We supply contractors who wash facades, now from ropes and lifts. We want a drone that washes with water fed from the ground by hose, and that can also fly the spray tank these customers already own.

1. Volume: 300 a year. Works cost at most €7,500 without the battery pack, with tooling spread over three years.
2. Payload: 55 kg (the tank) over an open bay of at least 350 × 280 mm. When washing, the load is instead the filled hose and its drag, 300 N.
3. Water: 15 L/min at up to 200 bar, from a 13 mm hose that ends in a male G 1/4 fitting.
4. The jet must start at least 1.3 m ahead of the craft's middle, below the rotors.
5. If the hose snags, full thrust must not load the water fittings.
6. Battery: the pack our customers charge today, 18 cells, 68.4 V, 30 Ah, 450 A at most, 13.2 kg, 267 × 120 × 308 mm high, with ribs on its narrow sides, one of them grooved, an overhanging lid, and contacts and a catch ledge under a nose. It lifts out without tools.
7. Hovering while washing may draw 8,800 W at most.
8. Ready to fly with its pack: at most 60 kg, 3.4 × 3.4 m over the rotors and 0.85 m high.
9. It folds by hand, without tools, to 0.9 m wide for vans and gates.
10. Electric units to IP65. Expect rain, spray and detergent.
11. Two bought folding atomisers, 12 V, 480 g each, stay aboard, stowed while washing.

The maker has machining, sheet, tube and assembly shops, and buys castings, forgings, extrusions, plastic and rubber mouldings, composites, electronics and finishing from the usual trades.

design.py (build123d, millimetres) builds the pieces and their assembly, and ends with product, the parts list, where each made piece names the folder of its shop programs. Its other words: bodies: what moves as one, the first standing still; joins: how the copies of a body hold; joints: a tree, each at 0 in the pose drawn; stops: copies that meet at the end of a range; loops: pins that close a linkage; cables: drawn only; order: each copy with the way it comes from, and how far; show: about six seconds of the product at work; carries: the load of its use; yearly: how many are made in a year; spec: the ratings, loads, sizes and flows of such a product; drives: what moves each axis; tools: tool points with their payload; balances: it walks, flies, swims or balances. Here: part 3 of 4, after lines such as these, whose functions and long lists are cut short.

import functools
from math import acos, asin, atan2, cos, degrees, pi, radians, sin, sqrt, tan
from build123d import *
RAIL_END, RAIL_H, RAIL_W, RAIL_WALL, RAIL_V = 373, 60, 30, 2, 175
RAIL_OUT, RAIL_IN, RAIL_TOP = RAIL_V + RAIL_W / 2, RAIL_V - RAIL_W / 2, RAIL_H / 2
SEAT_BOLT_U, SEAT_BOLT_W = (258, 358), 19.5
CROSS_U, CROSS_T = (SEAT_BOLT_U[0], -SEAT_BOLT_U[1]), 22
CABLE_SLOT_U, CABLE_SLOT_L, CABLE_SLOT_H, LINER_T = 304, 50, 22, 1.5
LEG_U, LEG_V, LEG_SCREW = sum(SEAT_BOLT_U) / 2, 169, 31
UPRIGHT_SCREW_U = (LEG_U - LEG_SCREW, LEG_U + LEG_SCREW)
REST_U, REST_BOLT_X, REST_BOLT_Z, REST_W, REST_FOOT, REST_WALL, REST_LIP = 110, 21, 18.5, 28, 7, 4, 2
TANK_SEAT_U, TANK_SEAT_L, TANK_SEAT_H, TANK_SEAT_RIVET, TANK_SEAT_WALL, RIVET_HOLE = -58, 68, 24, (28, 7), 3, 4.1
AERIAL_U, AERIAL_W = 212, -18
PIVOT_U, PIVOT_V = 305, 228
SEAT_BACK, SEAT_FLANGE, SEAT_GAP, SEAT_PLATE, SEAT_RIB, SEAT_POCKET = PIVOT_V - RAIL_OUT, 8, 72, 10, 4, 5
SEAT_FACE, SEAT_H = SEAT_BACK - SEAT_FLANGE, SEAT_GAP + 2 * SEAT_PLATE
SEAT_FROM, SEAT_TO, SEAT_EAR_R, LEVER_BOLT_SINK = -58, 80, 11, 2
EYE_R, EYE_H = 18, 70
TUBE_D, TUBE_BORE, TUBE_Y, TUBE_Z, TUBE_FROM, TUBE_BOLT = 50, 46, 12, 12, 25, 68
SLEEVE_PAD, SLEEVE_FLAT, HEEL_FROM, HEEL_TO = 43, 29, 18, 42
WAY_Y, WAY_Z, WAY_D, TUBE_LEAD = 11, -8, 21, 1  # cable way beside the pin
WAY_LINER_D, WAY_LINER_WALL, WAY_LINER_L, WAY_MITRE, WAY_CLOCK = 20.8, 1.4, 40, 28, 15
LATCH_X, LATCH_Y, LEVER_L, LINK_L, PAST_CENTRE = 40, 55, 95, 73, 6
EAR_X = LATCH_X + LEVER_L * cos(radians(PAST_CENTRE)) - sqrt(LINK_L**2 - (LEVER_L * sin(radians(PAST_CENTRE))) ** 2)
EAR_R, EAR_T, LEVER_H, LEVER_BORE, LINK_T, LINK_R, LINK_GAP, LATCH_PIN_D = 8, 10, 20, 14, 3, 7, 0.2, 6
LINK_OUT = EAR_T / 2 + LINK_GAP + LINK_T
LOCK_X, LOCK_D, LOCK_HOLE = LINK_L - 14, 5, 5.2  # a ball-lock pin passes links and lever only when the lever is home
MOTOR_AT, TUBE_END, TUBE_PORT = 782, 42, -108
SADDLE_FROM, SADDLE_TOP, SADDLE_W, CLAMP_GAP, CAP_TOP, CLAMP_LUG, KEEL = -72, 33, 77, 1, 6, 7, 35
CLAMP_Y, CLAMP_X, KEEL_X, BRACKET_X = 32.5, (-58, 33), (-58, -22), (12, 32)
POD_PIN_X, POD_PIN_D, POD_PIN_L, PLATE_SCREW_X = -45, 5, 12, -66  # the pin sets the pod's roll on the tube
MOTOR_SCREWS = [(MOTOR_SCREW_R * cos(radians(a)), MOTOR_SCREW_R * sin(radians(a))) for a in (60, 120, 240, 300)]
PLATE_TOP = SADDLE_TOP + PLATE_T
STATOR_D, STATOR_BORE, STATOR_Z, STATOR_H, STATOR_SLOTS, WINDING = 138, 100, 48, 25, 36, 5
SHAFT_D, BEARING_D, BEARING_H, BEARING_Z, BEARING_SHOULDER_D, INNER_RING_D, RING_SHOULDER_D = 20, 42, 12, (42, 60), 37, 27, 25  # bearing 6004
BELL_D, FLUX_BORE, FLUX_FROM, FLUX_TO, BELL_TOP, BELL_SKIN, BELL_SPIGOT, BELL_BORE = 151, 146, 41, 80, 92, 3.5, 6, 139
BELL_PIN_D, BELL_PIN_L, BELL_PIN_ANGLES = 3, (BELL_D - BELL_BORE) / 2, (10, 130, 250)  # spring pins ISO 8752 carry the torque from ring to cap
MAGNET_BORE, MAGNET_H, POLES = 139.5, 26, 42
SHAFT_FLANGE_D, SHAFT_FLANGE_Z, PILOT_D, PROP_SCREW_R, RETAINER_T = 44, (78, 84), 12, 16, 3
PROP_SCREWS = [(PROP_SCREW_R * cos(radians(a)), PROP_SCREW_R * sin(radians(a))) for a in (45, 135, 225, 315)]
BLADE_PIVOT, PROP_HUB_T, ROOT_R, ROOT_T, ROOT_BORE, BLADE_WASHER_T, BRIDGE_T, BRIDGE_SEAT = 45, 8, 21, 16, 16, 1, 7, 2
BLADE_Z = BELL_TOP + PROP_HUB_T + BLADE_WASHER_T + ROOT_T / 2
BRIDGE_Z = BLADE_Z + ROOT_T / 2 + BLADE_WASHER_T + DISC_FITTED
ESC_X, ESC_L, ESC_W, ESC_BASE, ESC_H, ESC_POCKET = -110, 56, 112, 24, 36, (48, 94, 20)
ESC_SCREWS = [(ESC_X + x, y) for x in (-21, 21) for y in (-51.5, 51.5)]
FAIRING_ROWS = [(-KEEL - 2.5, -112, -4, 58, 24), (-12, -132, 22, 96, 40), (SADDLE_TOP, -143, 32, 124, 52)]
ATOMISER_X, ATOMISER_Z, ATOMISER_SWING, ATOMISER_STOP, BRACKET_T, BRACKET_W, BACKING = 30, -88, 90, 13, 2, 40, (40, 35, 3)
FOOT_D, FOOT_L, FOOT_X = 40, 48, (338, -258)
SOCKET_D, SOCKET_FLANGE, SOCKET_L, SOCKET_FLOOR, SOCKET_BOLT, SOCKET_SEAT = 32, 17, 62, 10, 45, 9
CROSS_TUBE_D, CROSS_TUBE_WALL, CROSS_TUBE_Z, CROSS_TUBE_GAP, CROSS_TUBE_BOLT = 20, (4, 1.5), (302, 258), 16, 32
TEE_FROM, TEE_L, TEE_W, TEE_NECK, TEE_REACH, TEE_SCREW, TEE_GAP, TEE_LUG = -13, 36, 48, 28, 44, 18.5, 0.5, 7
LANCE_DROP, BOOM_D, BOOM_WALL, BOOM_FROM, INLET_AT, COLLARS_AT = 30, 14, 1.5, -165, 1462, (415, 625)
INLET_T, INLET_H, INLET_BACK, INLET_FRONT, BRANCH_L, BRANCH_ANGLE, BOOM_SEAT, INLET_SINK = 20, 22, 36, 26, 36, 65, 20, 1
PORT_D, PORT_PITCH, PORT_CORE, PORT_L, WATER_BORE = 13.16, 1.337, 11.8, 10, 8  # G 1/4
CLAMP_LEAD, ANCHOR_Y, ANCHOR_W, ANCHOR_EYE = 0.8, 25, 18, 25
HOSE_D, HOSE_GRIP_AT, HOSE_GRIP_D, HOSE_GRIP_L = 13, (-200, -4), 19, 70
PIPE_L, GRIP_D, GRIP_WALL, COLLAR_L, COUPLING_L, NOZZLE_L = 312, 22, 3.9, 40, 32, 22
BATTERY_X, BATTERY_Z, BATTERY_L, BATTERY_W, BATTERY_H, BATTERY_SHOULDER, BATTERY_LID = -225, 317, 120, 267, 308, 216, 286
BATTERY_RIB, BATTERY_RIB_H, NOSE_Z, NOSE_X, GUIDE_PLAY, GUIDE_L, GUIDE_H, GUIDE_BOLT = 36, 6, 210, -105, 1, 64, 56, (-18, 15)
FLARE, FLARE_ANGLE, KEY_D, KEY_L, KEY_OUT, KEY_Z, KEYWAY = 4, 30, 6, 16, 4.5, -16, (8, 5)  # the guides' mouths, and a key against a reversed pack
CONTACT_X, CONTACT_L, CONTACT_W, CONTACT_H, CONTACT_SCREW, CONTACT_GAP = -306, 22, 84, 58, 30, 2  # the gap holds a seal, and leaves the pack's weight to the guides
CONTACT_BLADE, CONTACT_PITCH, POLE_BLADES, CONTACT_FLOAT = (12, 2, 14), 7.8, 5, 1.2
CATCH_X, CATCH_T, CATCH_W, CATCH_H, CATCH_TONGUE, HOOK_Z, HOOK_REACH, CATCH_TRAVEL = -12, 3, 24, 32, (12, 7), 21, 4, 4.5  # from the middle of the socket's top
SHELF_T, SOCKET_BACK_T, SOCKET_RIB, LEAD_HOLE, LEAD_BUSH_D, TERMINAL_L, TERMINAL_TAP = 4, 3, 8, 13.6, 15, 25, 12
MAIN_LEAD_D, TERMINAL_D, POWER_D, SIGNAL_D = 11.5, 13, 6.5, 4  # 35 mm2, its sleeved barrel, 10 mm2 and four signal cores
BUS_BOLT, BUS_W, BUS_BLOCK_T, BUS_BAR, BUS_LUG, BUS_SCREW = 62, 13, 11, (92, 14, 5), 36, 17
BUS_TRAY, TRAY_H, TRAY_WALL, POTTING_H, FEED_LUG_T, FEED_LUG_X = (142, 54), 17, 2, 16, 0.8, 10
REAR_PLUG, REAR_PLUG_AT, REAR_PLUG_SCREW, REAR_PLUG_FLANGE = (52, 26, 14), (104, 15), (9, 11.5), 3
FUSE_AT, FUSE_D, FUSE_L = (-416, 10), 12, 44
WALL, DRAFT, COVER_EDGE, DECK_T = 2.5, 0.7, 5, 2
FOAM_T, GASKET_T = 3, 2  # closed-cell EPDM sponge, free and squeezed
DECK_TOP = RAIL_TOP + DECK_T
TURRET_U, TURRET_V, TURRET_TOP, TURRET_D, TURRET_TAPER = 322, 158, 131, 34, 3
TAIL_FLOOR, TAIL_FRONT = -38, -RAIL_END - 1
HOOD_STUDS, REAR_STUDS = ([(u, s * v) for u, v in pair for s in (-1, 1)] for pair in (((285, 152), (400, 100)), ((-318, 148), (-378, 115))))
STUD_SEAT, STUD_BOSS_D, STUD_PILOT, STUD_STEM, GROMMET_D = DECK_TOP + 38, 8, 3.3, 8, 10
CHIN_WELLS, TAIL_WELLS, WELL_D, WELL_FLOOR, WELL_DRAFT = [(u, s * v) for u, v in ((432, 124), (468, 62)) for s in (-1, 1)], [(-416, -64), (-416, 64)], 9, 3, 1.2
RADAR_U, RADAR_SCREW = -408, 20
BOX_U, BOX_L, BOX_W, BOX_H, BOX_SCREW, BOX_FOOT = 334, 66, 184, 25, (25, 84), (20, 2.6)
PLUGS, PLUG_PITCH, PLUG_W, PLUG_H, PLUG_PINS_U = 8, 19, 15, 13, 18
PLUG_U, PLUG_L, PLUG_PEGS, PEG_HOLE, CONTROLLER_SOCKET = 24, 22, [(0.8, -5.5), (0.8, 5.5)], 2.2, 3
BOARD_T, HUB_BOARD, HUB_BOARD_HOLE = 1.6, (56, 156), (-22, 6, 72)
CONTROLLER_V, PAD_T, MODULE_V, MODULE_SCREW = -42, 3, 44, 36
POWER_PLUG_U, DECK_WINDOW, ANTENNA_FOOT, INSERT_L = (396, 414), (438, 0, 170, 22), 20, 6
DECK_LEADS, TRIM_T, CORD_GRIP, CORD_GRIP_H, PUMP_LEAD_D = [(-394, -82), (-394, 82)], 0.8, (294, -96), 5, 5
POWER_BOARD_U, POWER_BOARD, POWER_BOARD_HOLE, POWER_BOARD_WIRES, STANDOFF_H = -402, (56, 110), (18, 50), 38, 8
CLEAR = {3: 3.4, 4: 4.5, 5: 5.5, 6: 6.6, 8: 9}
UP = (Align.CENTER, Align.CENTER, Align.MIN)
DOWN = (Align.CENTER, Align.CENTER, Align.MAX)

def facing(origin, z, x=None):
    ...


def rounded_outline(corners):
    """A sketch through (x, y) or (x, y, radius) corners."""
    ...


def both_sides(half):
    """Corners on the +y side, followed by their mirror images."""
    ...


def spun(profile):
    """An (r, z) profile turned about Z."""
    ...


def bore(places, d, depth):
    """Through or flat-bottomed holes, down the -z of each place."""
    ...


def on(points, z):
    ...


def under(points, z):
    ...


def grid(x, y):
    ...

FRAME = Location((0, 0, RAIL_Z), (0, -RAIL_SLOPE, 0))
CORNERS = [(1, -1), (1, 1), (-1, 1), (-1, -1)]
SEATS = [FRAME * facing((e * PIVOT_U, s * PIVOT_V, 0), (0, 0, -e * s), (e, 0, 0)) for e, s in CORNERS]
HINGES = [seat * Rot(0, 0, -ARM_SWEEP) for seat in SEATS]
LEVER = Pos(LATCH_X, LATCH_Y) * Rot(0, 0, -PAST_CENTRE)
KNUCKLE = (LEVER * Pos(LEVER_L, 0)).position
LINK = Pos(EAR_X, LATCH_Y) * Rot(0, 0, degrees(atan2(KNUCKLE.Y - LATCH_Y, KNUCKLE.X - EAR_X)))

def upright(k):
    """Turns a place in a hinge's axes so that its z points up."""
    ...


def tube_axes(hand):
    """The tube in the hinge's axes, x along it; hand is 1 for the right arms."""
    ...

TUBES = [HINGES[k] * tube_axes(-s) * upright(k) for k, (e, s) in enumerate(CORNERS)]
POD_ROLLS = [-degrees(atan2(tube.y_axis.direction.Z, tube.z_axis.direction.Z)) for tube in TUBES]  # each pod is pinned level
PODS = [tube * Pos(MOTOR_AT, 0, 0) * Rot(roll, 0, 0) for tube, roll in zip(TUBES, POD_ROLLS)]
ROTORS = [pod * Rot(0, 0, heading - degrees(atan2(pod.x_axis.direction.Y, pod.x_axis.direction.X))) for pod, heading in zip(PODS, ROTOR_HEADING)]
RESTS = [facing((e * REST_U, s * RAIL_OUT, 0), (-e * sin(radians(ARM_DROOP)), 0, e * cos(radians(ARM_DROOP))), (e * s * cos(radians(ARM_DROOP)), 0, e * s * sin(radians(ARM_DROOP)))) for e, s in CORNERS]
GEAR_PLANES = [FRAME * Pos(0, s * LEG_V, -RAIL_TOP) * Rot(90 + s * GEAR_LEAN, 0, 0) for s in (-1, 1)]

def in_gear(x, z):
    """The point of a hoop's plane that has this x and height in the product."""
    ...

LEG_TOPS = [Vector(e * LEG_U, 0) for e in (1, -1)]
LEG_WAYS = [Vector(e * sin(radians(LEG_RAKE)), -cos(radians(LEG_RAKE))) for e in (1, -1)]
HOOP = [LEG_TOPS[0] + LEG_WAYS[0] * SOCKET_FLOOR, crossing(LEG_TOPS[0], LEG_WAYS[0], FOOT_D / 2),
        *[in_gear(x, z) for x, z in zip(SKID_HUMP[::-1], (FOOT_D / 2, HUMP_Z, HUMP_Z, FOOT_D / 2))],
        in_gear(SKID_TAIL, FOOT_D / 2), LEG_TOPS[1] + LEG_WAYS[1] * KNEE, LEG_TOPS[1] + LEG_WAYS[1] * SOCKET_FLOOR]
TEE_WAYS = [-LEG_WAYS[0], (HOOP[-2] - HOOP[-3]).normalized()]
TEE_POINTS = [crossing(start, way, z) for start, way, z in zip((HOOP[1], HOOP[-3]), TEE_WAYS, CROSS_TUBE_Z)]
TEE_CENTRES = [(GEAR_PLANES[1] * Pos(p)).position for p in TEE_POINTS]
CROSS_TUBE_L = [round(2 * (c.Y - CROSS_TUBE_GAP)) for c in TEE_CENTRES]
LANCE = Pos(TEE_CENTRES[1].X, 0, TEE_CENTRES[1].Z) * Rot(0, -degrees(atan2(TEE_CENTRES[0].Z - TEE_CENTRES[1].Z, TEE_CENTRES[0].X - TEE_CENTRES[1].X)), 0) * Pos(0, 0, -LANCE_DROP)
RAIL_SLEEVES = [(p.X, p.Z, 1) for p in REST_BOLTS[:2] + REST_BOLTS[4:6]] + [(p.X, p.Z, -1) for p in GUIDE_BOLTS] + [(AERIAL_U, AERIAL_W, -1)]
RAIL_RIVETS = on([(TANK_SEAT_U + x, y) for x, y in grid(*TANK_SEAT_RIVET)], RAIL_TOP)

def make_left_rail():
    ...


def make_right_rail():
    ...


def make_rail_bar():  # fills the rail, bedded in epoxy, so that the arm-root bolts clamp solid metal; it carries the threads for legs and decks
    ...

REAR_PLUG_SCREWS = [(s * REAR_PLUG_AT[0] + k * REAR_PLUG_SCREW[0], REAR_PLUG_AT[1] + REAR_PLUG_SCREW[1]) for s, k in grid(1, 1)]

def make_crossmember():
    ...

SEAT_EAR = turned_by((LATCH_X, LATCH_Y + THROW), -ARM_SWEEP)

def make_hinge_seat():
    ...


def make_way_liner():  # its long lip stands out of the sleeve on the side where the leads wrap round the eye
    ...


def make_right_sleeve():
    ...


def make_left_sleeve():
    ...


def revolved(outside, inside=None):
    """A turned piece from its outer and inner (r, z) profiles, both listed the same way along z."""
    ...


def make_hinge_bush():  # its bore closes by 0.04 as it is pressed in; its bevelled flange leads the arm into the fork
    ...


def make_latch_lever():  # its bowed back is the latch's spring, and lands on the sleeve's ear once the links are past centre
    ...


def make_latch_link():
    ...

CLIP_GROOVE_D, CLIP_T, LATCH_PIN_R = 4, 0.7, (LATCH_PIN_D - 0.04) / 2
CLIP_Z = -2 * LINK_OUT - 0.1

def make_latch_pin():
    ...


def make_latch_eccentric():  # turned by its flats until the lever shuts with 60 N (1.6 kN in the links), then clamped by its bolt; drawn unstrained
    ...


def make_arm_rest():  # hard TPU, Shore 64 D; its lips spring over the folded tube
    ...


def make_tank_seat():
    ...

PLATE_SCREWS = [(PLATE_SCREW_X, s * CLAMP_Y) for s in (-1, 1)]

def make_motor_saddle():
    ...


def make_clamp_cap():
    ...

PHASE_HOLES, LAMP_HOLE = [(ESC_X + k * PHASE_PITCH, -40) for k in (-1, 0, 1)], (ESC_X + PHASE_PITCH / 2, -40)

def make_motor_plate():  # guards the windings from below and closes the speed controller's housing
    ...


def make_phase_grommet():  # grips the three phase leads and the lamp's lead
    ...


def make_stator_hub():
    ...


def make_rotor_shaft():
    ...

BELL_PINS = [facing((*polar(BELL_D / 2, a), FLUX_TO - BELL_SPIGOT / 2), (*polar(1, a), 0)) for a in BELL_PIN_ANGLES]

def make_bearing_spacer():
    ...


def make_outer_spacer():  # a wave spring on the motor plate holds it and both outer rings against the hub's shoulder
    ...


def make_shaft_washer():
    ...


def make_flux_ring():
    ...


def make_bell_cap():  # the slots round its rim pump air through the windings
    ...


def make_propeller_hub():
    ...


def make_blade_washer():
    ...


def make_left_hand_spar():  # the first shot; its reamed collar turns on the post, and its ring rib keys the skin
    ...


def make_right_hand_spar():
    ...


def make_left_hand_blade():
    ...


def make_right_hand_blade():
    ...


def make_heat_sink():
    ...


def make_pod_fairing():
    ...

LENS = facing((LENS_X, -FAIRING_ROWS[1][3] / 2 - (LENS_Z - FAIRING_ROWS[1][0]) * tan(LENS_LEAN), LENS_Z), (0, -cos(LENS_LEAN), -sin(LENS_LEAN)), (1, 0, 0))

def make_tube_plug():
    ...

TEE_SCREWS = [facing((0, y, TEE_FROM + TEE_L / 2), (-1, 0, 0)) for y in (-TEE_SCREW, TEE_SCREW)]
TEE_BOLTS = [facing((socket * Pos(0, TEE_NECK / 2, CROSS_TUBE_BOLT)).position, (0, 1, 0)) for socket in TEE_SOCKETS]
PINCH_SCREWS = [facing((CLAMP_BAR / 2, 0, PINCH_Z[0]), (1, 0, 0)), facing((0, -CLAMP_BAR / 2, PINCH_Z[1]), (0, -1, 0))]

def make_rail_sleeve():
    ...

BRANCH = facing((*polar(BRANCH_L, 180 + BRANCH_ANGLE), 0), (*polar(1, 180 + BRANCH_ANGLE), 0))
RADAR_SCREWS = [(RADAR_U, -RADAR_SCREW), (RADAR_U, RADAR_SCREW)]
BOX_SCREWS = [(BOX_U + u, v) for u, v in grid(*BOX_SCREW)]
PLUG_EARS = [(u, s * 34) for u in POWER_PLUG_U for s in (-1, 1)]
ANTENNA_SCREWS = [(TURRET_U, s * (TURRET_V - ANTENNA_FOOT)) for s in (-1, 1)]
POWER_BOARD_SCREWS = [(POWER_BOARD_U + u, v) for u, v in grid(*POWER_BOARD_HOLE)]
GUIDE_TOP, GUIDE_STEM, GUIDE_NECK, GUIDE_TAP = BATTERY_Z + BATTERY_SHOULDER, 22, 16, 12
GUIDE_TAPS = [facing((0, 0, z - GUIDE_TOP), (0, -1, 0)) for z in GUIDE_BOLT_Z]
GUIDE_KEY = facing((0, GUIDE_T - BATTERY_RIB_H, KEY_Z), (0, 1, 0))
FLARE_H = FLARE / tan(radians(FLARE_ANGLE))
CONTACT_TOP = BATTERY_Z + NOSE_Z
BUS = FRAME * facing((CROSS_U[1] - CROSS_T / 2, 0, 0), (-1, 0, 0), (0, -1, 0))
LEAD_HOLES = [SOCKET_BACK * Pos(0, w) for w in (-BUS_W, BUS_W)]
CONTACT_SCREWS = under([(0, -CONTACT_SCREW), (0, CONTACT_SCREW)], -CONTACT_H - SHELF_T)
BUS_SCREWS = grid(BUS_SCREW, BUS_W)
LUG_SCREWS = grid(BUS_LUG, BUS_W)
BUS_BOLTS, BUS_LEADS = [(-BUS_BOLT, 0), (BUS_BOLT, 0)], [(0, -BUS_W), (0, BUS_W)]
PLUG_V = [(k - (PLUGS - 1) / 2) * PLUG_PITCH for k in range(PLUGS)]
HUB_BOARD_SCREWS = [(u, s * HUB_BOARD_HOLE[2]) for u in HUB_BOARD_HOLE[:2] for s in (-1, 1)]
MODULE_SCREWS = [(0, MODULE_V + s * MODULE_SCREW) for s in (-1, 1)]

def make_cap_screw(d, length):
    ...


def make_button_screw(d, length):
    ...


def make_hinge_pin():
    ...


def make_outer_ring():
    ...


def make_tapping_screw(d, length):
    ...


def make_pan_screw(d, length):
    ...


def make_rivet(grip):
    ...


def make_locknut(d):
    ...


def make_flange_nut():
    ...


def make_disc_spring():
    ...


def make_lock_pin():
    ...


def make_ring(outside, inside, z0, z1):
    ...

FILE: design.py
def make_clip():
    with BuildPart() as clip:
        add(make_ring(9, CLIP_GROOVE_D, 0, CLIP_T))
        with BuildSketch():
            Polygon((0, -1.7), (5, -2.8), (5, 2.8), (0, 1.7), align=None)
        extrude(amount=CLIP_T, mode=Mode.SUBTRACT)
    return clip.part


def make_arm_tube():  # its port and the hole for the pod's pin are turned from the cross bolt by the pod's roll
    pod = Pos(MOTOR_AT, 0, 0) * Rot(max(POD_ROLLS), 0, 0)
    with BuildPart() as tube:
        with BuildSketch(Plane.YZ.offset(TUBE_FROM)):
            Circle(TUBE_D / 2)
            Circle(TUBE_BORE / 2, mode=Mode.SUBTRACT)
        extrude(amount=MOTOR_AT + TUBE_END - TUBE_FROM)
        bore([Pos(TUBE_BOLT, 0, TUBE_D / 2)], 5.2, TUBE_D)
        bore([pod * Pos(POD_PIN_X, 0, TUBE_D / 2)], POD_PIN_D + 0.1, TUBE_D / 2)
        with BuildSketch(Plane(pod)):
            with Locations((TUBE_PORT - 6, 0)):
                SlotOverall(50, 24)
        extrude(amount=TUBE_D, mode=Mode.SUBTRACT)
    return tube.part


def make_mirrored_arm_tube():
    with BuildPart() as tube:
        add(make_arm_tube())
        mirror(about=Plane.XZ, mode=Mode.REPLACE)
    return tube.part


def make_stator():
    with BuildPart() as stator:
        add(make_ring(STATOR_D, STATOR_BORE, STATOR_Z, STATOR_Z + STATOR_H))
        with Locations((0, 0, STATOR_Z + STATOR_H / 2)):
            with PolarLocations(STATOR_D / 2, STATOR_SLOTS, start_angle=180 / STATOR_SLOTS):
                Box(5, 2, STATOR_H, mode=Mode.SUBTRACT)
            with PolarLocations(60, STATOR_SLOTS):
                Box(12, 8, STATOR_H + 2 * WINDING)
    return stator.part


def make_magnet_ring():
    z = STATOR_Z + (STATOR_H - MAGNET_H) / 2
    with BuildPart() as magnets:
        add(make_ring(FLUX_BORE - 0.1, MAGNET_BORE, z, z + MAGNET_H))
        with Locations((0, 0, z)):
            with PolarLocations(MAGNET_BORE / 2, POLES):
                Box(10, 1.6, MAGNET_H, align=UP, mode=Mode.SUBTRACT)
    return magnets.part


def rounded_block(length, width, z0, z1, r, edge=0.0):
    with BuildPart(mode=Mode.PRIVATE) as block:
        with BuildSketch(Plane.XY.offset(z0)):
            RectangleRounded(length, width, r)
        extrude(amount=z1 - z0)
        if edge:
            chamfer(block.edges().group_by(Axis.Z)[-1], edge)
    return block.part


def make_speed_controller():  # bonded to the heat sink's roof
    top = ESC_POCKET[2]
    with BuildPart() as controller:
        add(rounded_block(ESC_POCKET[0] - 2, ESC_POCKET[1] - 2, top - 8, top, 7))
        with Locations(*[Pos(x, 30, top - 12) * Rot(90, 0, 0) for x in (-15, -5, 5, 15)]):
            Cylinder(4.5, 24)
    return controller.part


def make_arm_lamp():
    return rounded_block(56, 22, 0, 9, 6, 2.5)


def make_orange_lens():
    return rounded_block(68, 24, 0, 10, 11, 4)


def make_atomiser():  # stowed along the arm; x runs from its pivot
    with BuildPart() as atomiser:
        with BuildSketch(Plane.XZ):
            add(rounded_outline([(20, -20, 18), (20, 20, 18), (-96, 22), (-96, -20)]))
            Circle(3.1, mode=Mode.SUBTRACT)
            SlotArc(Edge.make_circle(ATOMISER_STOP, start_angle=180 - ATOMISER_SWING, end_angle=180), 4.1, mode=Mode.SUBTRACT)
        extrude(amount=BRACKET_W / 2, both=True)
        with Locations(facing((-96, 0, 0), (-1, 0, 0))):
            add(spun([(0, 0), (19, 0), (19, 44), (13, 46), (13, 62), (22, 66), (25, 72), (25, 146), (38, 150), (40, 154), (40, 174), (36, 180), (14, 184), (0, 184)]))
        with Locations((-186, 0, -22)):
            Cylinder(8, 16, align=DOWN)
            with Locations((0, 0, -14)):
                Box(36, 22, 20, align=DOWN)
        bore([facing((x, side * 25, 6), (0, side, 0)) for x in (-180, -226) for side in (-1, 1)], 6, 3)
    return atomiser.part


def make_battery_catch():  # sprung over a ledge in the pack's nose; the button on that nose presses it back
    back, tip, (reach, high) = CATCH_X - CATCH_T, CATCH_X + HOOK_REACH, CATCH_TONGUE
    with BuildPart() as catch:
        with BuildSketch(Plane.XZ):
            Polygon((back, -3 - high), (CATCH_X + reach, -3 - high), (CATCH_X + reach, -3), (CATCH_X, -3), (CATCH_X, HOOK_Z), (tip, HOOK_Z), (tip, HOOK_Z + 1.5), (back + 1.5, CATCH_H), (back, CATCH_H), align=None)
        extrude(amount=CATCH_W / 2, both=True)
    return catch.part


def make_battery():
    body_w, nose = BATTERY_W - 2 * BATTERY_RIB_H, CONTACT_X - BATTERY_X
    with BuildPart() as pack:
        for z, inset in ((0, FLARE), (FLARE_H, 0), (BATTERY_SHOULDER, 0)):
            with BuildSketch(Plane.XY.offset(z)):
                RectangleRounded(BATTERY_L - 8 - 2 * inset, body_w - 2 * inset, 7 - inset)
        loft(ruled=True)
        with BuildSketch():
            RectangleRounded(BATTERY_RIB, BATTERY_W, 2)
            with Locations((0, -BATTERY_W / 2)):
                Rectangle(KEYWAY[0], 2 * KEYWAY[1], mode=Mode.SUBTRACT)
            with GridLocations(0, 80, 1, 3):
                RectangleRounded(BATTERY_L, 56, 2)
        extrude(amount=BATTERY_SHOULDER)
        add(rounded_block(BATTERY_L, BATTERY_W, BATTERY_SHOULDER, BATTERY_LID, 9, 4))
        with BuildSketch(Plane.XY.offset(NOSE_Z + CONTACT_GAP)):
            add(rounded_outline(both_sides([(-50, 68), (-90, 66, 8), (NOSE_X, 46, 6)])))
        extrude(amount=BATTERY_LID - 2 - NOSE_Z - CONTACT_GAP)
        with Locations((nose, 0, NOSE_Z)):
            with GridLocations(0, CONTACT_PITCH, 1, 2 * POLE_BLADES):  # sprung jaws bear on both flanks of each blade
                Box(CONTACT_BLADE[0] + 2 * CONTACT_FLOAT, CONTACT_BLADE[1], CONTACT_BLADE[2] + 2, align=UP, mode=Mode.SUBTRACT)
            for reach, z in ((0, 0), (HOOK_REACH, HOOK_Z - 0.4)):
                with Locations((CATCH_X + reach + CONTACT_FLOAT, 0, z)):
                    Box(reach + CATCH_T + CATCH_TRAVEL + 2 * CONTACT_FLOAT, CATCH_W + 2 * CONTACT_FLOAT, CATCH_H + 2 - z, align=(Align.MAX, Align.CENTER, Align.MIN), mode=Mode.SUBTRACT)
        # handle, charge indicator, release button and lid screws
        with BuildSketch(Plane.YZ.offset(-10)):
            rise = BATTERY_H - BATTERY_LID
            with Locations((0, BATTERY_LID)):
                add(rounded_outline([(-110, -1), (110, -1), (108, 7, 3), (82, 8, 20), (52, rise, 50), (-52, rise, 50), (-82, 8, 20), (-108, 7, 3)]))
                add(rounded_outline([(-72, -2), (72, -2), (48, rise - 8, 40), (-48, rise - 8, 40)]), mode=Mode.SUBTRACT)
        extrude(amount=11, both=True)
        with Locations((-46, 0, BATTERY_LID - 2)):
            add(rounded_block(22, 78, 0, 4, 8, 1))
            with Locations((0, 0, 4)):
                with GridLocations(0, 12, 1, 6):
                    Cylinder(3, 1.6, mode=Mode.SUBTRACT)
        with Locations((-86, 0, BATTERY_LID - 2)):
            add(rounded_block(26, 50, 0, 6, 4, 2))
        bore(on(grid(BATTERY_L / 2 - 11, BATTERY_W / 2 - 12), BATTERY_LID), 8, 5)
    return pack.part


def make_contact_block():  # its blades float in the housing by more than the pack's play in its guides
    with BuildPart() as block:
        Box(CONTACT_L, CONTACT_W, CONTACT_H, align=DOWN)
        with GridLocations(0, CONTACT_PITCH, 1, 2 * POLE_BLADES):
            Box(*CONTACT_BLADE, align=UP)
        with Locations((CATCH_X, 0, -2.9)):
            Box(2 * CATCH_TONGUE[0], CATCH_W + 0.2, CATCH_TONGUE[1] + 0.2, align=DOWN, mode=Mode.SUBTRACT)
        bore(under([(0, -CONTACT_SCREW), (0, CONTACT_SCREW)], -CONTACT_H), 4, 12)
    return block.part


def make_lead_terminal():
    with BuildPart() as terminal:
        Cylinder(TERMINAL_D / 2, TERMINAL_L, align=DOWN)
        bore([Pos()], 6, TERMINAL_TAP)
    return terminal.part


def make_cable_lug():  # takes two leads
    with BuildPart() as lug:
        with BuildSketch():
            with Locations((5, 0)):
                SlotOverall(22, 11)
            Circle(2.65, mode=Mode.SUBTRACT)
        extrude(amount=1.5)
        with Locations((12, 0, 0)):
            Box(9, 14, 9, align=(Align.MIN, Align.CENTER, Align.MIN))
    return lug.part


def make_feed_lug():
    with BuildPart() as lug:
        with BuildSketch():
            Circle(5.5)
            Rectangle(FEED_LUG_X, 3.5, align=(Align.MIN, Align.CENTER))
            Circle(3.2, mode=Mode.SUBTRACT)
        extrude(amount=FEED_LUG_T)
        with Locations((FEED_LUG_X, 0)):
            Cylinder(2, 8, align=UP)
    return lug.part


def make_feed_fuse():
    with BuildPart() as holder:
        Box(FUSE_D + 2, FUSE_L / 2, 3, align=UP)
        with Locations(Pos(0, 0, FUSE_D / 2 + 1) * Rot(90, 0, 0)):
            Cylinder(FUSE_D / 2, FUSE_L)
    return holder.part


STUD_TOP = [(3.5, 0), (2, 0), (2, STUD_STEM - 1.5), (1.2, STUD_STEM)]


def make_ball_stud():  # its shoulder stands half a millimetre up in the grommet, and draws the hood onto its seal
    neck, ball = DECK_TOP + 2 - STUD_SEAT, RAIL_TOP - 1.5 - STUD_SEAT
    return revolved([(1.5, ball - 5), (3, ball - 2), (3, ball - 0.7), (2.5, ball), (2.5, neck), (3.5, neck), *STUD_TOP])


def make_cover_post():  # screwed to the deck, it sets the squeeze of the rear seal
    with BuildPart() as post:
        add(revolved([(3.5, DECK_TOP - STUD_SEAT), *STUD_TOP]))
        bore(under([(0, 0)], DECK_TOP - STUD_SEAT), 4, 10)
    return post.part


def make_grommet(bore_d):
    r = GROMMET_D / 2
    return revolved([(r, -2), (r + 1.2, -0.6), (r + 1.2, 0), (r, 0), (r, DECK_T), (r + 2, DECK_T), (r + 2, DECK_T + 2)], [(bore_d / 2, -2), (bore_d / 2, DECK_T + 2)])


def make_edge_trim(length, width, wall):  # lines a slot in a wall that stands on z = 0
    with BuildPart() as trim:
        for grow, z, height in ((0.6, -1, 1), (0, 0, wall), (2.5, wall, 1.2)):
            with BuildSketch(Plane.XY.offset(z)):
                SlotOverall(length + 2 * grow, width + 2 * grow)
                SlotOverall(length - 2 * TRIM_T, width - 2 * TRIM_T, mode=Mode.SUBTRACT)
            extrude(amount=height)
    return trim.part


def make_end_trim():  # on the end of a rail's inner wall, where the leads turn in
    with BuildPart() as trim:
        with BuildSketch():
            with Locations((-1.5, 0)):
                RectangleRounded(5, RAIL_WALL + 2, 0.9)
            Rectangle(5, RAIL_WALL, align=(Align.MAX, Align.CENTER), mode=Mode.SUBTRACT)
        extrude(amount=14, both=True)
    return trim.part


def make_cord_grip():
    with BuildPart() as grip:
        Box(19, 19, 1.5, align=UP)
        Box(10, PUMP_LEAD_D + 4, CORD_GRIP_H + 4, align=UP)
        bore([facing((5, 0, CORD_GRIP_H), (1, 0, 0))], PUMP_LEAD_D, 10)
    return grip.part


def make_lead_bush():
    r = LEAD_BUSH_D / 2 - 0.05
    return revolved([(r, -SOCKET_BACK_T), (r, 0), (r + 1, 0), (r + 1, 2)], [(MAIN_LEAD_D / 2 + 0.1, -SOCKET_BACK_T), (MAIN_LEAD_D / 2 + 0.1, 2)])


def make_boom_plug():
    r = BOOM_D / 2
    return revolved([(r - 1, -2), (r, -1), (r, 0), (r - BOOM_WALL + 0.25, 0), (r - BOOM_WALL + 0.25, 8), (r - BOOM_WALL - 0.5, 10)])


def make_signal_plug():  # board socket with its latched plug
    with BuildPart() as plug:
        Box(PLUG_L, PLUG_W, PLUG_H, align=UP)
        with Locations((PLUG_L / 2, 0, 1.5)):
            Box(14, PLUG_W - 2, PLUG_H - 3, align=(Align.MIN, Align.CENTER, Align.MIN))
            Box(11, 6, 2, align=(Align.MIN, Align.CENTER, Align.MAX))
    return plug.part


def make_power_plug():  # a mated pair with two mounting ears
    with BuildPart() as plug:
        add(rounded_block(14, 52, 0, 26, 3, 2))
        with BuildSketch():
            SlotCenterToCenter(2 * PLUG_EARS[1][1], 11, rotation=90)
        extrude(amount=INSERT_L)
        bore(on([(0, v) for u, v in PLUG_EARS[:2]], INSERT_L), 3, INSERT_L)
    return plug.part


def make_rear_power_plug():  # a mated pair in the crossmember's window, with a flange on its face
    (length, width, height), (across, up) = REAR_PLUG, REAR_PLUG_SCREW
    with BuildPart() as plug:
        with BuildSketch(Plane.XY.offset(-CROSS_T)):
            RectangleRounded(width, height, 3)
        extrude(amount=length)
        with BuildSketch():
            with Locations((0, up + 3)):
                RectangleRounded(width + 4, up + 3 + height / 2 + 2, 2, align=(Align.CENTER, Align.MAX))
            with Locations((-across, up), (across, up)):
                Circle(CLEAR[3] / 2, mode=Mode.SUBTRACT)
        extrude(amount=REAR_PLUG_FLANGE)
    return plug.part


def make_flight_controller():
    with BuildPart() as controller:
        add(rounded_block(52, 72, 0, 21, 4, 1.5))
        with Locations((26, 0, 9)):
            Box(10, 44, 9)
    return controller.part


def make_radio_module():
    with BuildPart() as module:
        add(rounded_block(52, 60, 0, 18, 4, 1.5))
        with BuildSketch():
            SlotCenterToCenter(2 * MODULE_SCREW, 10, rotation=90)
        extrude(amount=3)
        bore(on([(0, -MODULE_SCREW), (0, MODULE_SCREW)], 3), 3.2, 3)
        with Locations(*[facing((26, v, 10), (1, 0, 0)) for v in (-22, -10, 10, 22)]):
            Cylinder(4, 9, align=UP)
    return module.part


def make_satellite_antenna():
    with BuildPart() as antenna:
        add(spun([(0, 0), (7, 0), (7, 40), (10, 44), (10, 88), (7, 93), (0, 93)]))
        with BuildSketch():
            with Locations((ANTENNA_FOOT / 2, 0)):
                SlotCenterToCenter(ANTENNA_FOOT, 12)
            with Locations((ANTENNA_FOOT, 0)):
                Circle(2, mode=Mode.SUBTRACT)
        extrude(amount=INSERT_L)
    return antenna.part


def make_radio_antenna():  # y points from the rail
    with BuildPart() as antenna:
        Box(16, 16, 18, align=(Align.CENTER, Align.MIN, Align.CENTER))
        with Locations((0, 9, -9)):
            add(spun([(0, 0), (5.5, 0), (5.5, -24), (4.5, -28), (4, -138), (2.5, -141), (0, -141)]))
        bore([facing((0, 0, 0), (0, -1, 0))], 4, 13)
    return antenna.part


def make_radar():
    with BuildPart() as radar:
        add(rounded_block(36, 64, 0, 22, 6))
        add(rounded_block(48, 112, 22, 92, 8, 6))
        bore(under([(0, -RADAR_SCREW), (0, RADAR_SCREW)], 0), 4, 12)
    return radar.part

def make_quick_coupling():
    return revolved([(9, 0), (GRIP_D / 2, 1), (GRIP_D / 2, COUPLING_L - 1), (9.5, COUPLING_L)], [(PORT_D / 2, 0), (PORT_D / 2, PORT_L + 2), (4, PORT_L + 2), (4, 16), (5.95, 16), (5.95, 24), (5, 25), (5, 26), (5.95, 27), (5.95, COUPLING_L)])


def make_nozzle():
    plug = [(r, z - COUPLING_L) for r, z in ((5.9, 16), (5.9, 24), (4.95, 25), (4.95, 26), (5.9, 27))]  # grooved for the coupling's balls
    return revolved([*plug, (5.9, 0), (7, 0), (7, 6), (10.5, 8), (10.5, NOZZLE_L - 3), (7, NOZZLE_L)], [(3, 16 - COUPLING_L), (3, NOZZLE_L - 8), (0.8, NOZZLE_L - 5), (0.8, NOZZLE_L)])


def make_hose_end():
    with BuildPart() as end:
        add(revolved([(PORT_D / 2 - 0.8, -PORT_L), (PORT_D / 2, 0.8 - PORT_L), (PORT_D / 2, 0), (6, 8), (6, 10), (8.5, 11), (8.5, 38)], [(3.5, -PORT_L), (3.5, 38)]))
        with BuildSketch():
            RegularPolygon(8.5, 6, major_radius=False)
            Circle(3.5, mode=Mode.SUBTRACT)
        extrude(amount=7)
    return end.part


def make_hose_anchor():  # a two-screw tube clamp with an eye below
    with BuildPart() as anchor:
        with BuildSketch(Plane.XZ):
            Circle(CROSS_TUBE_D / 2 + 4)
            RectangleRounded(46, 14, 2)
            Circle(CROSS_TUBE_D / 2, mode=Mode.SUBTRACT)
        extrude(amount=ANCHOR_W / 2, both=True)
        with BuildSketch(Plane.XZ):
            with Locations((0, 6 - ANCHOR_EYE)):
                SlotCenterToCenter(12, 16, rotation=90)
            with Locations((0, -ANCHOR_EYE)):
                Circle(4, mode=Mode.SUBTRACT)
            Circle(CROSS_TUBE_D / 2 + 1, mode=Mode.SUBTRACT)
        extrude(amount=3, both=True)
        with Locations(*on([(-18, 0), (18, 0)], 7)):
            Cylinder(4.25, 5, align=UP)
    return anchor.part


def make_hose_grip():  # a rubber-lined clamp on the hose, with an eye for the sling
    with BuildPart() as grip:
        with BuildSketch(Plane.YZ):
            Circle(HOSE_GRIP_D / 2)
            with Locations((0, HOSE_GRIP_D / 2)):
                Rectangle(6, 5)
            Circle(HOSE_D / 2, mode=Mode.SUBTRACT)
        extrude(amount=HOSE_GRIP_L / 2, both=True)
        with BuildSketch(Plane.XZ):
            with Locations((HOSE_GRIP_L / 2 - 10, HOSE_GRIP_D / 2 + 7)):
                Circle(7)
                Circle(3.5, mode=Mode.SUBTRACT)
        extrude(amount=2, both=True)
    return grip.part


# ---------------------------------------------------------------- the places of all copies

FLIP = Rot(180, 0, 0)
SIDES, ARMS, REAR = (-1, 1), range(4), (2, 3)
RAILS = [FRAME * Pos(0, s * RAIL_V, 0) for s in SIDES]
ON_DECK, UNDER_DECK = FRAME * Pos(0, 0, DECK_TOP), FRAME * Pos(0, 0, RAIL_TOP)
BOX = ON_DECK * Pos(BOX_U, 0, GASKET_T)
LEGS = [GEAR_PLANES[s > 0] * facing(LEG_TOPS[e < 0], -LEG_WAYS[e < 0], Vector(-LEG_WAYS[e < 0].Y, LEG_WAYS[e < 0].X) * e) for e, s in CORNERS]
SOCKET_SEATS = [FRAME * facing((e * (LEG_U + x), s * LEG_V, -RAIL_TOP - SOCKET_SEAT), (0, 0, -1)) for e, s in CORNERS for x in (-LEG_SCREW, LEG_SCREW)]
BLADES = [rotor * Rot(0, 0, a) * Pos(BLADE_PIVOT, 0, BLADE_Z) for rotor in ROTORS for a in (0, 180)]
INLET = LANCE * Pos(INLET_AT, 0, 0) * Rot(90, 0, 0)
PIPE = LANCE * facing((INLET_AT + INLET_FRONT - PORT_L, 0, 0), (1, 0, 0))
COUPLING = PIPE * Pos(0, 0, PIPE_L - PORT_L)
CONTACTS = Pos(CONTACT_X, 0, CONTACT_TOP)
GUIDES = [facing((BATTERY_X, s * RAIL_IN, GUIDE_TOP), (0, 0, 1), (-s, 0, 0)) for s in SIDES]


def tee_place(end, side):
    origin = (GEAR_PLANES[side > 0] * Pos(TEE_POINTS[end])).position
    up = (GEAR_PLANES[side > 0] * Pos(TEE_POINTS[end] + TEE_WAYS[end])).position - origin
    return facing(origin, up, Vector(0, -side, 0) - up * up.dot(Vector(0, -side, 0)))


def way_of(place, way=(0, 0, 1)):
    return (place * Pos(way)).position - place.position


def on_pin(k, place, z):
    """A point of a hinge's plan at the height z over its middle, with z pointing up."""
    return HINGES[k] * Pos(place) * upright(k) * Pos(0, 0, z)


def far_side(places, grip):
    """Where the nuts of these bolts stand."""
    return [p * Pos(0, 0, -grip) * FLIP for p in places]


def each(places, points):
    return [place * point for place in places for point in points]


TEES = [tee_place(e < 0, s) for e, s in CORNERS]
CROSS_TUBES = [facing((c.X, -length / 2, c.Z), (0, 1, 0), way_of(place, (0, 1, 0)).cross(Vector(0, 1, 0))) for c, length, place in zip(TEE_CENTRES, CROSS_TUBE_L, TEES[1:3])]
LANCE_CLAMPS = [Location((c.X, 0, c.Z), LANCE.orientation) for c in TEE_CENTRES]
SEAT_BOLTS = [[seat * facing((u - PIVOT_U, SEAT_FACE, z), (0, -1, 0)) for seat, (e, s) in zip(SEATS, CORNERS) for u in SEAT_BOLT_U if (e * u in CROSS_U) == tapped for z in (-SEAT_BOLT_W, SEAT_BOLT_W)] for tapped in (True, False)]
WAY_LINERS = [HINGES[k] * tube_axes(-s) * facing((TUBE_FROM, WAY_Y, -s * WAY_Z), (-1, 0, 0), (0, -cos(radians(WAY_CLOCK)), -s * sin(radians(WAY_CLOCK)))) for k, (e, s) in enumerate(CORNERS)]
REAR_CROSS_FACE = FRAME * facing((CROSS_U[1] + CROSS_T / 2, 0, 0), (1, 0, 0), (0, 1, 0))
HUB_SOCKETS = each([BOX], under([(PLUG_U, v) for v in PLUG_V], PLUG_H))
LATCH_PINS = [on_pin(k, p, LINK_OUT) * Rot(0, 0, turn) for k in ARMS for p, turn in (((EAR_X, LATCH_Y), 180), (KNUCKLE, 0))]

at = {
    "Right rail": RAILS[:1],
    "Left rail": RAILS[1:],
    "Rail bar": [FRAME * facing((e * LEG_U, s * RAIL_V, z * (RAIL_TOP - RAIL_WALL - 0.05)), (0, 0, z), (s * z, 0, 0)) for e, s in CORNERS for z in (1, -1)],
    "Crossmember": [FRAME * facing((u, 0, 0), (1, 0, 0), (0, 1, 0)) for u in CROSS_U],
    "Hinge seat": SEATS,
    "Crossmember bolt": SEAT_BOLTS[0],
    "Seat bolt": SEAT_BOLTS[1],
    "Seat nut": far_side(SEAT_BOLTS[1], SEAT_FLANGE + RAIL_W),
    "Rail sleeve": [FRAME * facing((u, s * (RAIL_V - wall * (RAIL_W / 2 - RAIL_WALL)), w), (0, s * wall, 0)) for s in SIDES for u, w, wall in RAIL_SLEEVES],
    "Arm rest": [FRAME * rest for rest in RESTS],
    "Rest bolt": each([FRAME * rest for rest in RESTS], [facing((x, REST_FOOT, REST_BOLT_Z), (0, 1, 0)) for x in (-REST_BOLT_X, REST_BOLT_X)]),
    "Tank seat": each(RAILS, [Pos(TANK_SEAT_U, 0, RAIL_TOP)]),
    "Tank seat rivet": each(RAILS, [p * Pos(0, 0, TANK_SEAT_WALL) for p in RAIL_RIVETS]),
    "Right sleeve": [HINGES[0], HINGES[3]],
    "Left sleeve": [HINGES[1], HINGES[2]],
    "Hinge bush": [on_pin(k, (0, 0), 0) * turn * Pos(0, 0, EYE_H / 2) for k in ARMS for turn in (Rot(), FLIP)],
    "Hinge pin": [on_pin(k, (0, 0), SEAT_H / 2) for k in ARMS],
    "Arm tube": [tube for tube, roll in zip(TUBES, POD_ROLLS) if roll > 0],
    "Mirrored arm tube": [tube for tube, roll in zip(TUBES, POD_ROLLS) if roll < 0],
    "Way liner": WAY_LINERS,
    "Tube bolt": each(TUBES, [Pos(TUBE_BOLT, 0, SLEEVE_FLAT)]),
    "Latch lever": each(HINGES, [LEVER]),
    "Latch eccentric": each(HINGES, [Pos(LATCH_X, LATCH_Y)]),
    "Lever bolt": each(SEATS, [Pos(*SEAT_EAR, SEAT_H / 2 - LEVER_BOLT_SINK)]),
    "Latch link": [HINGES[k] * LINK * upright(k) * Pos(0, 0, z * (LINK_OUT - LINK_T / 2)) for k in ARMS for z in (1, -1)],
    "Latch pin": LATCH_PINS,
    "Latch clip": each(LATCH_PINS, [Pos(0, 0, CLIP_Z - CLIP_T)]),
    "Lock pin": [HINGES[k] * LINK * Pos(LOCK_X, 0) * upright(k) * Pos(0, 0, LINK_OUT) for k in ARMS],
    **dict.fromkeys(["Motor saddle", "Clamp cap", "Pod fairing", "Stator hub", "Stator", "Outer spacer", "Bearing spring"], PODS),
    "Pod pin": each(PODS, [Pos(POD_PIN_X, 0, SADDLE_TOP)]),
    "Plate screw": each(PODS, on(PLATE_SCREWS, PLATE_TOP)),
    "Motor plate": each(PODS, [Pos(0, 0, SADDLE_TOP)]),
    "Motor screw": each(PODS, under(MOTOR_SCREWS, CLAMP_GAP)),
    "Clamp screw": each(PODS, under([(x, s * CLAMP_Y) for x in CLAMP_X for s in SIDES], -CAP_TOP - CLAMP_LUG)),
    "Fairing screw": each(PODS, under([(x, 0) for x in KEEL_X], FAIRING_ROWS[0][0])),
    **dict.fromkeys(["Heat sink", "Speed controller"], each(PODS, [Pos(ESC_X, 0, PLATE_TOP)])),
    "Heat sink screw": each(PODS, under(ESC_SCREWS, SADDLE_TOP)),
    "Arm lamp": each(PODS, [facing((ESC_X - ESC_L / 2, 0, PLATE_TOP + ESC_BASE / 2), (-1, 0, 0), (0, 1, 0))]),
    "Orange lens": each(PODS, [LENS]),
    "Phase grommet": each(PODS, [Pos(*PHASE_HOLES[1], SADDLE_TOP)]),
    "Tube plug": each(PODS, [facing((TUBE_END, 0, 0), (1, 0, 0))]),
    "Outer ring": each(PODS, [Pos(0, 0, z) for z in BEARING_Z]),
    "Inner ring": each(ROTORS, [Pos(0, 0, z) for z in BEARING_Z]),
    **dict.fromkeys(["Rotor shaft", "Bearing spacer", "Shaft washer", "Flux ring", "Magnet ring", "Bell cap"], ROTORS),
    "Bell pin": each(ROTORS, BELL_PINS),
    "Shaft screw": each(ROTORS, under([(0, 0)], BEARING_Z[0] - RETAINER_T)),
    "Propeller hub": each(ROTORS, [Pos(0, 0, BELL_TOP)]),
    "Hub screw": each(ROTORS, on(PROP_SCREWS, BELL_TOP + PROP_HUB_T)),
    "Blade washer": each(BLADES, [Pos(0, 0, -ROOT_T / 2 - BLADE_WASHER_T), Pos(0, 0, ROOT_T / 2)]),
    "Disc spring": each(BLADES, [Pos(0, 0, ROOT_T / 2 + BLADE_WASHER_T)]),
    **dict.fromkeys(["Left-hand blade", "Left-hand spar"], BLADES[0:2] + BLADES[4:6]),
    **dict.fromkeys(["Right-hand blade", "Right-hand spar"], BLADES[2:4] + BLADES[6:8]),
    "Blade bridge": each(ROTORS, [Pos(0, 0, BRIDGE_Z)]),
    "Blade bolt": each(BLADES, [Pos(0, 0, BRIDGE_Z + BRIDGE_T - BLADE_Z)]),
    "Atomiser bracket": PODS[2:],
    "Backing plate": each(PODS[2:], [Pos(0, 0, -KEEL - BRACKET_T - BACKING[2])]),
    "Bracket screw": each(PODS[2:], under([(x, 0) for x in BRACKET_X], -KEEL - BRACKET_T - BACKING[2])),
    "Atomiser": each(PODS[2:], [Pos(ATOMISER_X, 0, ATOMISER_Z)]),
    "Atomiser bolt": each(PODS[2:], [facing((ATOMISER_X, BRACKET_W / 2 + BRACKET_T, ATOMISER_Z), (0, 1, 0))]),
    "Stop bolt": each(PODS[2:], [facing((ATOMISER_X - ATOMISER_STOP, BRACKET_W / 2 + BRACKET_T, ATOMISER_Z), (0, 1, 0))]),
    "Skid hoop": GEAR_PLANES,
    "Foot": each(GEAR_PLANES, [facing(in_gear(x, FOOT_D / 2), HOOP[1] - HOOP[2]) for x in FOOT_X]),
    "Leg socket": [LEGS[1], LEGS[3]],
    "Mirrored leg socket": [LEGS[0], LEGS[2]],
    "Socket screw": SOCKET_SEATS,
    "Leg bolt": [leg * facing((0, e * s * SOCKET_D / 2, -SOCKET_BOLT), (0, e * s, 0)) for leg, (e, s) in zip(LEGS, CORNERS)],
    "Front tee": TEES[:2],
    "Rear tee": TEES[2:],
    "Tee cap": TEES,
    "Tee screw": each(TEES, [p * Pos(0, 0, TEE_GAP + TEE_LUG) for p in TEE_SCREWS]),
    "Tee bolt": [place * TEE_BOLTS[k in REAR] for k, place in enumerate(TEES)],
    "Front cross tube": CROSS_TUBES[:1],
    "Rear cross tube": CROSS_TUBES[1:],
    "Lance clamp": LANCE_CLAMPS,
    "Hose anchor": each(LANCE_CLAMPS[:1], [Pos(0, s * ANCHOR_Y) for s in SIDES]),
    "Hose grip": [Pos(*HOSE_GRIP_AT, HOSE_GRIP_D / 2)],
    "Pinch screw": each(LANCE_CLAMPS, PINCH_SCREWS),
    "Boom plug": [LANCE * facing((BOOM_FROM, 0, 0), (1, 0, 0))],
    "Boom": [LANCE * facing((BOOM_FROM, 0, 0), (1, 0, 0), (0, 0, 1))],
    "Boom collar": [LANCE * facing((x - COLLAR_L / 2, 0, 0), (1, 0, 0)) for x in COLLARS_AT],
    "Inlet piece": [INLET],
    "Inlet bolt": [INLET * Pos(BOOM_SEAT / 2 - INLET_BACK, 0, INLET_T / 2 - INLET_SINK)],
    "Lance pipe": [PIPE],
    "Lance sleeve": [PIPE * Pos(0, 0, PORT_L)],
    "Quick coupling": [COUPLING],
    "Nozzle": [COUPLING * Pos(0, 0, COUPLING_L)],
    "Hose end": [INLET * BRANCH],
    "Battery guide": GUIDES,
    "Guide bolt": each(GUIDES, [p * Pos(0, 0, RAIL_W) for p in GUIDE_TAPS]),
    "Guide key": [GUIDES[0] * GUIDE_KEY * Pos(0, 0, KEY_OUT)],
    **dict.fromkeys(["Socket bracket", "Contact block", "Contact seal", "Battery catch"], [CONTACTS]),
    "Lead bush": each([CONTACTS], LEAD_HOLES),
    "Contact screw": each([CONTACTS], CONTACT_SCREWS),
    **dict.fromkeys(["Bus block", "Bus potting"], [BUS]),
    "Bus bolt": each([BUS], on(BUS_BOLTS, BUS_BLOCK_T)),
    "Bus bar": each([BUS], on(BUS_LEADS, BUS_BLOCK_T)),
    "Lead terminal": each([BUS], on(BUS_LEADS, BUS_BLOCK_T)),
    "Feed lug": each([BUS], on(BUS_LEADS, BUS_BLOCK_T + BUS_BAR[2])),
    "Terminal screw": each([BUS], on(BUS_LEADS, BUS_BLOCK_T + BUS_BAR[2] + FEED_LUG_T)),
    "Bar screw": each([BUS], on(BUS_SCREWS, BUS_BLOCK_T + BUS_BAR[2])),
    "Cable lug": [BUS * Pos(x, y, BUS_BLOCK_T + BUS_BAR[2]) * Rot(0, 0, 180 * (x < 0)) for x, y in LUG_SCREWS],
    "Lug screw": each([BUS], on(LUG_SCREWS, BUS_BLOCK_T + BUS_BAR[2] + 1.5)),
    "Rear power plug": each([REAR_CROSS_FACE], [Pos(s * REAR_PLUG_AT[0], REAR_PLUG_AT[1]) for s in SIDES]),
    "Rear plug screw": each([REAR_CROSS_FACE], on(REAR_PLUG_SCREWS, REAR_PLUG_FLANGE)),
    "Feed fuse": each([UNDER_DECK], under([FUSE_AT], 0)),
    "Battery": [Pos(BATTERY_X, 0, BATTERY_Z)],
    **dict.fromkeys(["Front deck", "Rear deck"], [UNDER_DECK]),
    "Deck screw": each([ON_DECK], [Pos(e * u, s * LEG_V) for e, s in CORNERS for u in UPRIGHT_SCREW_U]),
    "Grommet": each([UNDER_DECK], on(HOOD_STUDS, 0)),
    "Cable grommet": each([UNDER_DECK], on(DECK_LEADS, 0)),
    "Cord grip": each([UNDER_DECK], under([CORD_GRIP], 0)),
    "Slot trim": [FRAME * facing((e * CABLE_SLOT_U, s * (RAIL_IN + RAIL_WALL), 0), (0, -s, 0), (1, 0, 0)) for e, s in CORNERS],
    "Slot liner": each(SEATS, [facing((CABLE_SLOT_U - PIVOT_U, SEAT_FACE, 0), (0, -1, 0), (1, 0, 0))]),
    "End trim": [FRAME * Pos(RAIL_END, s * (RAIL_IN + RAIL_WALL / 2), 0) for s in SIDES],
    "Window trim": [UNDER_DECK * Pos(DECK_WINDOW[:2]) * Rot(0, 0, 90)],
    "Deck nut": each([ON_DECK], on(CHIN_WELLS + TAIL_WELLS, 0)),
    "Ball stud": each([FRAME], on(HOOD_STUDS, STUD_SEAT)),
    "Cover post": each([FRAME], on(REAR_STUDS, STUD_SEAT)),
    "Cover screw": each([UNDER_DECK], under(REAR_STUDS, 0)),
    **dict.fromkeys(["Hood seal", "Rear seal"], [ON_DECK]),
    **dict.fromkeys(["Hood", "Chin", "Rear cover", "Tail tub"], [FRAME]),
    "Shell screw": each([UNDER_DECK], under(CHIN_WELLS + TAIL_WELLS, -WELL_FLOOR)),
    "Radar": each([FRAME], under([(RADAR_U, 0)], TAIL_FLOOR)),
    "Radar screw": each([FRAME], on(RADAR_SCREWS, TAIL_FLOOR + WALL)),
    "Standoff": each([UNDER_DECK], on(POWER_BOARD_SCREWS, 0)),
    "Power board": [UNDER_DECK * Pos(POWER_BOARD_U, 0, STANDOFF_H)],
    "Power board screw": each([UNDER_DECK], on(POWER_BOARD_SCREWS, STANDOFF_H + BOARD_T)),
    "Housing gasket": [BOX * Pos(0, 0, -GASKET_T)],
    "Hub housing": [BOX],
    "Housing screw": each([UNDER_DECK], under(BOX_SCREWS, 0)),
    "Hub board": [BOX * Pos(0, 0, PLUG_H + BOARD_T) * FLIP],
    "Hub board screw": each([BOX], under(HUB_BOARD_SCREWS, PLUG_H)),
    "Signal plug": [place for k, place in enumerate(HUB_SOCKETS) if k != CONTROLLER_SOCKET],
    "Controller plug": [HUB_SOCKETS[CONTROLLER_SOCKET]],
    "Damping pad": [BOX * Pos(0, CONTROLLER_V, BOX_H)],
    "Flight controller": [BOX * Pos(0, CONTROLLER_V, BOX_H + PAD_T)],
    "Radio module": [BOX * Pos(0, MODULE_V, BOX_H)],
    "Module screw": each([BOX], on(MODULE_SCREWS, BOX_H + 3)),
    "Power plug": each([UNDER_DECK], under([(u, 0) for u in POWER_PLUG_U], 0)),
    "Plug screw": each([ON_DECK], on(PLUG_EARS, 0)),
    "Satellite antenna": [ON_DECK * Pos(TURRET_U, s * TURRET_V) * Rot(0, 0, -90 * s) for s in SIDES],
    "Antenna screw": each([UNDER_DECK], under(ANTENNA_SCREWS, 0)),
    "Radio antenna": [FRAME * facing((AERIAL_U, s * RAIL_IN, AERIAL_W), (0, 0, 1), (-s, 0, 0)) for s in SIDES],
    "Aerial bolt": [FRAME * facing((AERIAL_U, s * RAIL_OUT, AERIAL_W), (0, s, 0)) for s in SIDES],
}
for nut, bolt, grip in [("Rest nut", "Rest bolt", REST_FOOT + RAIL_W), ("Hinge nut", "Hinge pin", SEAT_H), ("Tube nut", "Tube bolt", 2 * SLEEVE_FLAT),
                        ("Atomiser nut", "Atomiser bolt", BRACKET_W + 2 * BRACKET_T), ("Leg nut", "Leg bolt", SOCKET_D), ("Tee nut", "Tee bolt", TEE_NECK), ("Inlet nut", "Inlet bolt", INLET_T - INLET_SINK),
                        ("Stop nut", "Stop bolt", BRACKET_W + 2 * BRACKET_T)]:
    at[nut] = far_side(at[bolt], grip)

CAP_SCREWS = {"Crossmember bolt": (8, 55), "Seat bolt": (8, 50), "Lever bolt": (8, 90), "Tube bolt": (5, 65), "Motor screw": (6, 50), "Clamp screw": (5, 25), "Heat sink screw": (4, 12), "Hub screw": (5, 22),
              "Socket screw": (6, 25), "Tee screw": (5, 20), "Pinch screw": (5, 30), "Contact screw": (4, 12), "Bus bolt": (5, 40), "Stop bolt": (4, 50), "Radar screw": (4, 12)}
BUTTON_SCREWS = {"Rest bolt": (5, 45), "Fairing screw": (5, 12), "Shaft screw": (8, 20), "Blade bolt": (8, 25), "Bracket screw": (5, 12), "Atomiser bolt": (6, 55),
                 "Leg bolt": (5, 40), "Tee bolt": (5, 35), "Inlet bolt": (4, 25), "Guide bolt": (5, 40), "Lug screw": (5, 8), "Deck screw": (6, 16), "Power board screw": (3, 8), "Aerial bolt": (4, 40),
                 "Plug screw": (3, 8), "Antenna screw": (4, 8), "Terminal screw": (6, 16), "Plate screw": (4, 12), "Rear plug screw": (3, 10), "Cover screw": (4, 10)}
PAN_SCREWS = {"Shell screw": (4, 8)}
TAPPING_SCREWS = {"Bar screw": (3.5, 13), "Housing screw": (3.5, 13), "Hub board screw": (2.9, 9.5), "Module screw": (2.9, 9.5)}
NUTS = {"Rest nut": 5, "Hinge nut": 10, "Tube nut": 5, "Atomiser nut": 6, "Leg nut": 5, "Tee nut": 5, "Inlet nut": 4, "Stop nut": 4}


def copies(name, piece=None):
    for table, make in ((CAP_SCREWS, make_cap_screw), (BUTTON_SCREWS, make_button_screw), (PAN_SCREWS, make_pan_screw), (TAPPING_SCREWS, make_tapping_screw)):
        if name in table:
            piece = make(*table[name])
    if name in NUTS:
        piece = make_locknut(NUTS[name])
    return [place * piece for place in at[name]]


if __name__ == "__main__":
    assembly = Compound(children=[
        *copies("Right rail", make_right_rail()),  # Right rail
        *copies("Left rail", make_left_rail()),  # Left rail
        *copies("Rail bar", make_rail_bar()),  # Rail bar
        *copies("Crossmember", make_crossmember()),  # Crossmember
        *copies("Hinge seat", make_hinge_seat()),  # Hinge seat
        *copies("Crossmember bolt"),  # Crossmember bolt
        *copies("Seat bolt"),  # Seat bolt
        *copies("Seat nut", make_flange_nut()),  # Seat nut
        *copies("Rail sleeve", make_rail_sleeve()),  # Rail sleeve
        *copies("Arm rest", make_arm_rest()),  # Arm rest
        *copies("Rest bolt"),  # Rest bolt
        *copies("Tank seat", make_tank_seat()),  # Tank seat
        *copies("Tank seat rivet", make_rivet(TANK_SEAT_WALL + RAIL_WALL)),  # Tank seat rivet
        *copies("Right sleeve", make_right_sleeve()),  # Right sleeve
        *copies("Left sleeve", make_left_sleeve()),  # Left sleeve
        *copies("Hinge bush", make_hinge_bush()),  # Hinge bush
        *copies("Hinge pin", make_hinge_pin()),  # Hinge pin
        *copies("Arm tube", make_arm_tube()),  # Arm tube
        *copies("Mirrored arm tube", make_mirrored_arm_tube()),  # Mirrored arm tube
        *copies("Way liner", make_way_liner()),  # Way liner
        *copies("Tube bolt"),  # Tube bolt
        *copies("Latch lever", make_latch_lever()),  # Latch lever
        *copies("Latch eccentric", make_latch_eccentric()),  # Latch eccentric
        *copies("Lever bolt"),  # Lever bolt
        *copies("Latch link", make_latch_link()),  # Latch link
        *copies("Latch pin", make_latch_pin()),  # Latch pin
        *copies("Latch clip", make_clip()),  # Latch clip
        *copies("Lock pin", make_lock_pin()),  # Lock pin
        *copies("Pod pin", make_ring(POD_PIN_D, 3, -POD_PIN_L, 0)),  # Pod pin
        *copies("Plate screw"),  # Plate screw
        *copies("Bearing spring", make_ring(BEARING_D - 0.5, BEARING_SHOULDER_D, PLATE_TOP, BEARING_Z[0])),  # Bearing spring
        *copies("Motor saddle", make_motor_saddle()),  # Motor saddle
        *copies("Clamp cap", make_clamp_cap()),  # Clamp cap
        *copies("Pod fairing", make_pod_fairing()),  # Pod fairing
        *copies("Stator hub", make_stator_hub()),  # Stator hub
        *copies("Stator", make_stator()),  # Stator
        *copies("Motor plate", make_motor_plate()),  # Motor plate
        *copies("Motor screw"),  # Motor screw
        *copies("Clamp screw"),  # Clamp screw
        *copies("Fairing screw"),  # Fairing screw
        *copies("Heat sink", make_heat_sink()),  # Heat sink
        *copies("Speed controller", make_speed_controller()),  # Speed controller
        *copies("Heat sink screw"),  # Heat sink screw
        *copies("Arm lamp", make_arm_lamp()),  # Arm lamp
        *copies("Orange lens", make_orange_lens()),  # Orange lens
        *copies("Phase grommet", make_phase_grommet()),  # Phase grommet
        *copies("Tube plug", make_tube_plug()),  # Tube plug
        *copies("Outer ring", make_outer_ring()),  # Outer ring
        *copies("Inner ring", make_ring(INNER_RING_D, SHAFT_D, 0, BEARING_H)),  # Inner ring
        *copies("Outer spacer", make_outer_spacer()),  # Outer spacer
        *copies("Rotor shaft", make_rotor_shaft()),  # Rotor shaft
        *copies("Bearing spacer", make_bearing_spacer()),  # Bearing spacer
        *copies("Shaft washer", make_shaft_washer()),  # Shaft washer
        *copies("Flux ring", make_flux_ring()),  # Flux ring
        *copies("Magnet ring", make_magnet_ring()),  # Magnet ring
        *copies("Bell cap", make_bell_cap()),  # Bell cap
        *copies("Bell pin", make_ring(BELL_PIN_D, 1.8, -BELL_PIN_L, 0)),  # Bell pin
        *copies("Shaft screw"),  # Shaft screw
        *copies("Propeller hub", make_propeller_hub()),  # Propeller hub
        *copies("Hub screw"),  # Hub screw
        *copies("Blade washer", make_blade_washer()),  # Blade washer
        *copies("Disc spring", make_disc_spring()),  # Disc spring

        *copies("Left-hand blade", make_left_hand_blade()),  # Left-hand blade
        *copies("Right-hand blade", make_right_hand_blade()),  # Right-hand blade
        *copies("Left-hand spar", make_left_hand_spar()),  # Left-hand spar
        *copies("Right-hand spar", make_right_hand_spar()),  # Right-hand spar
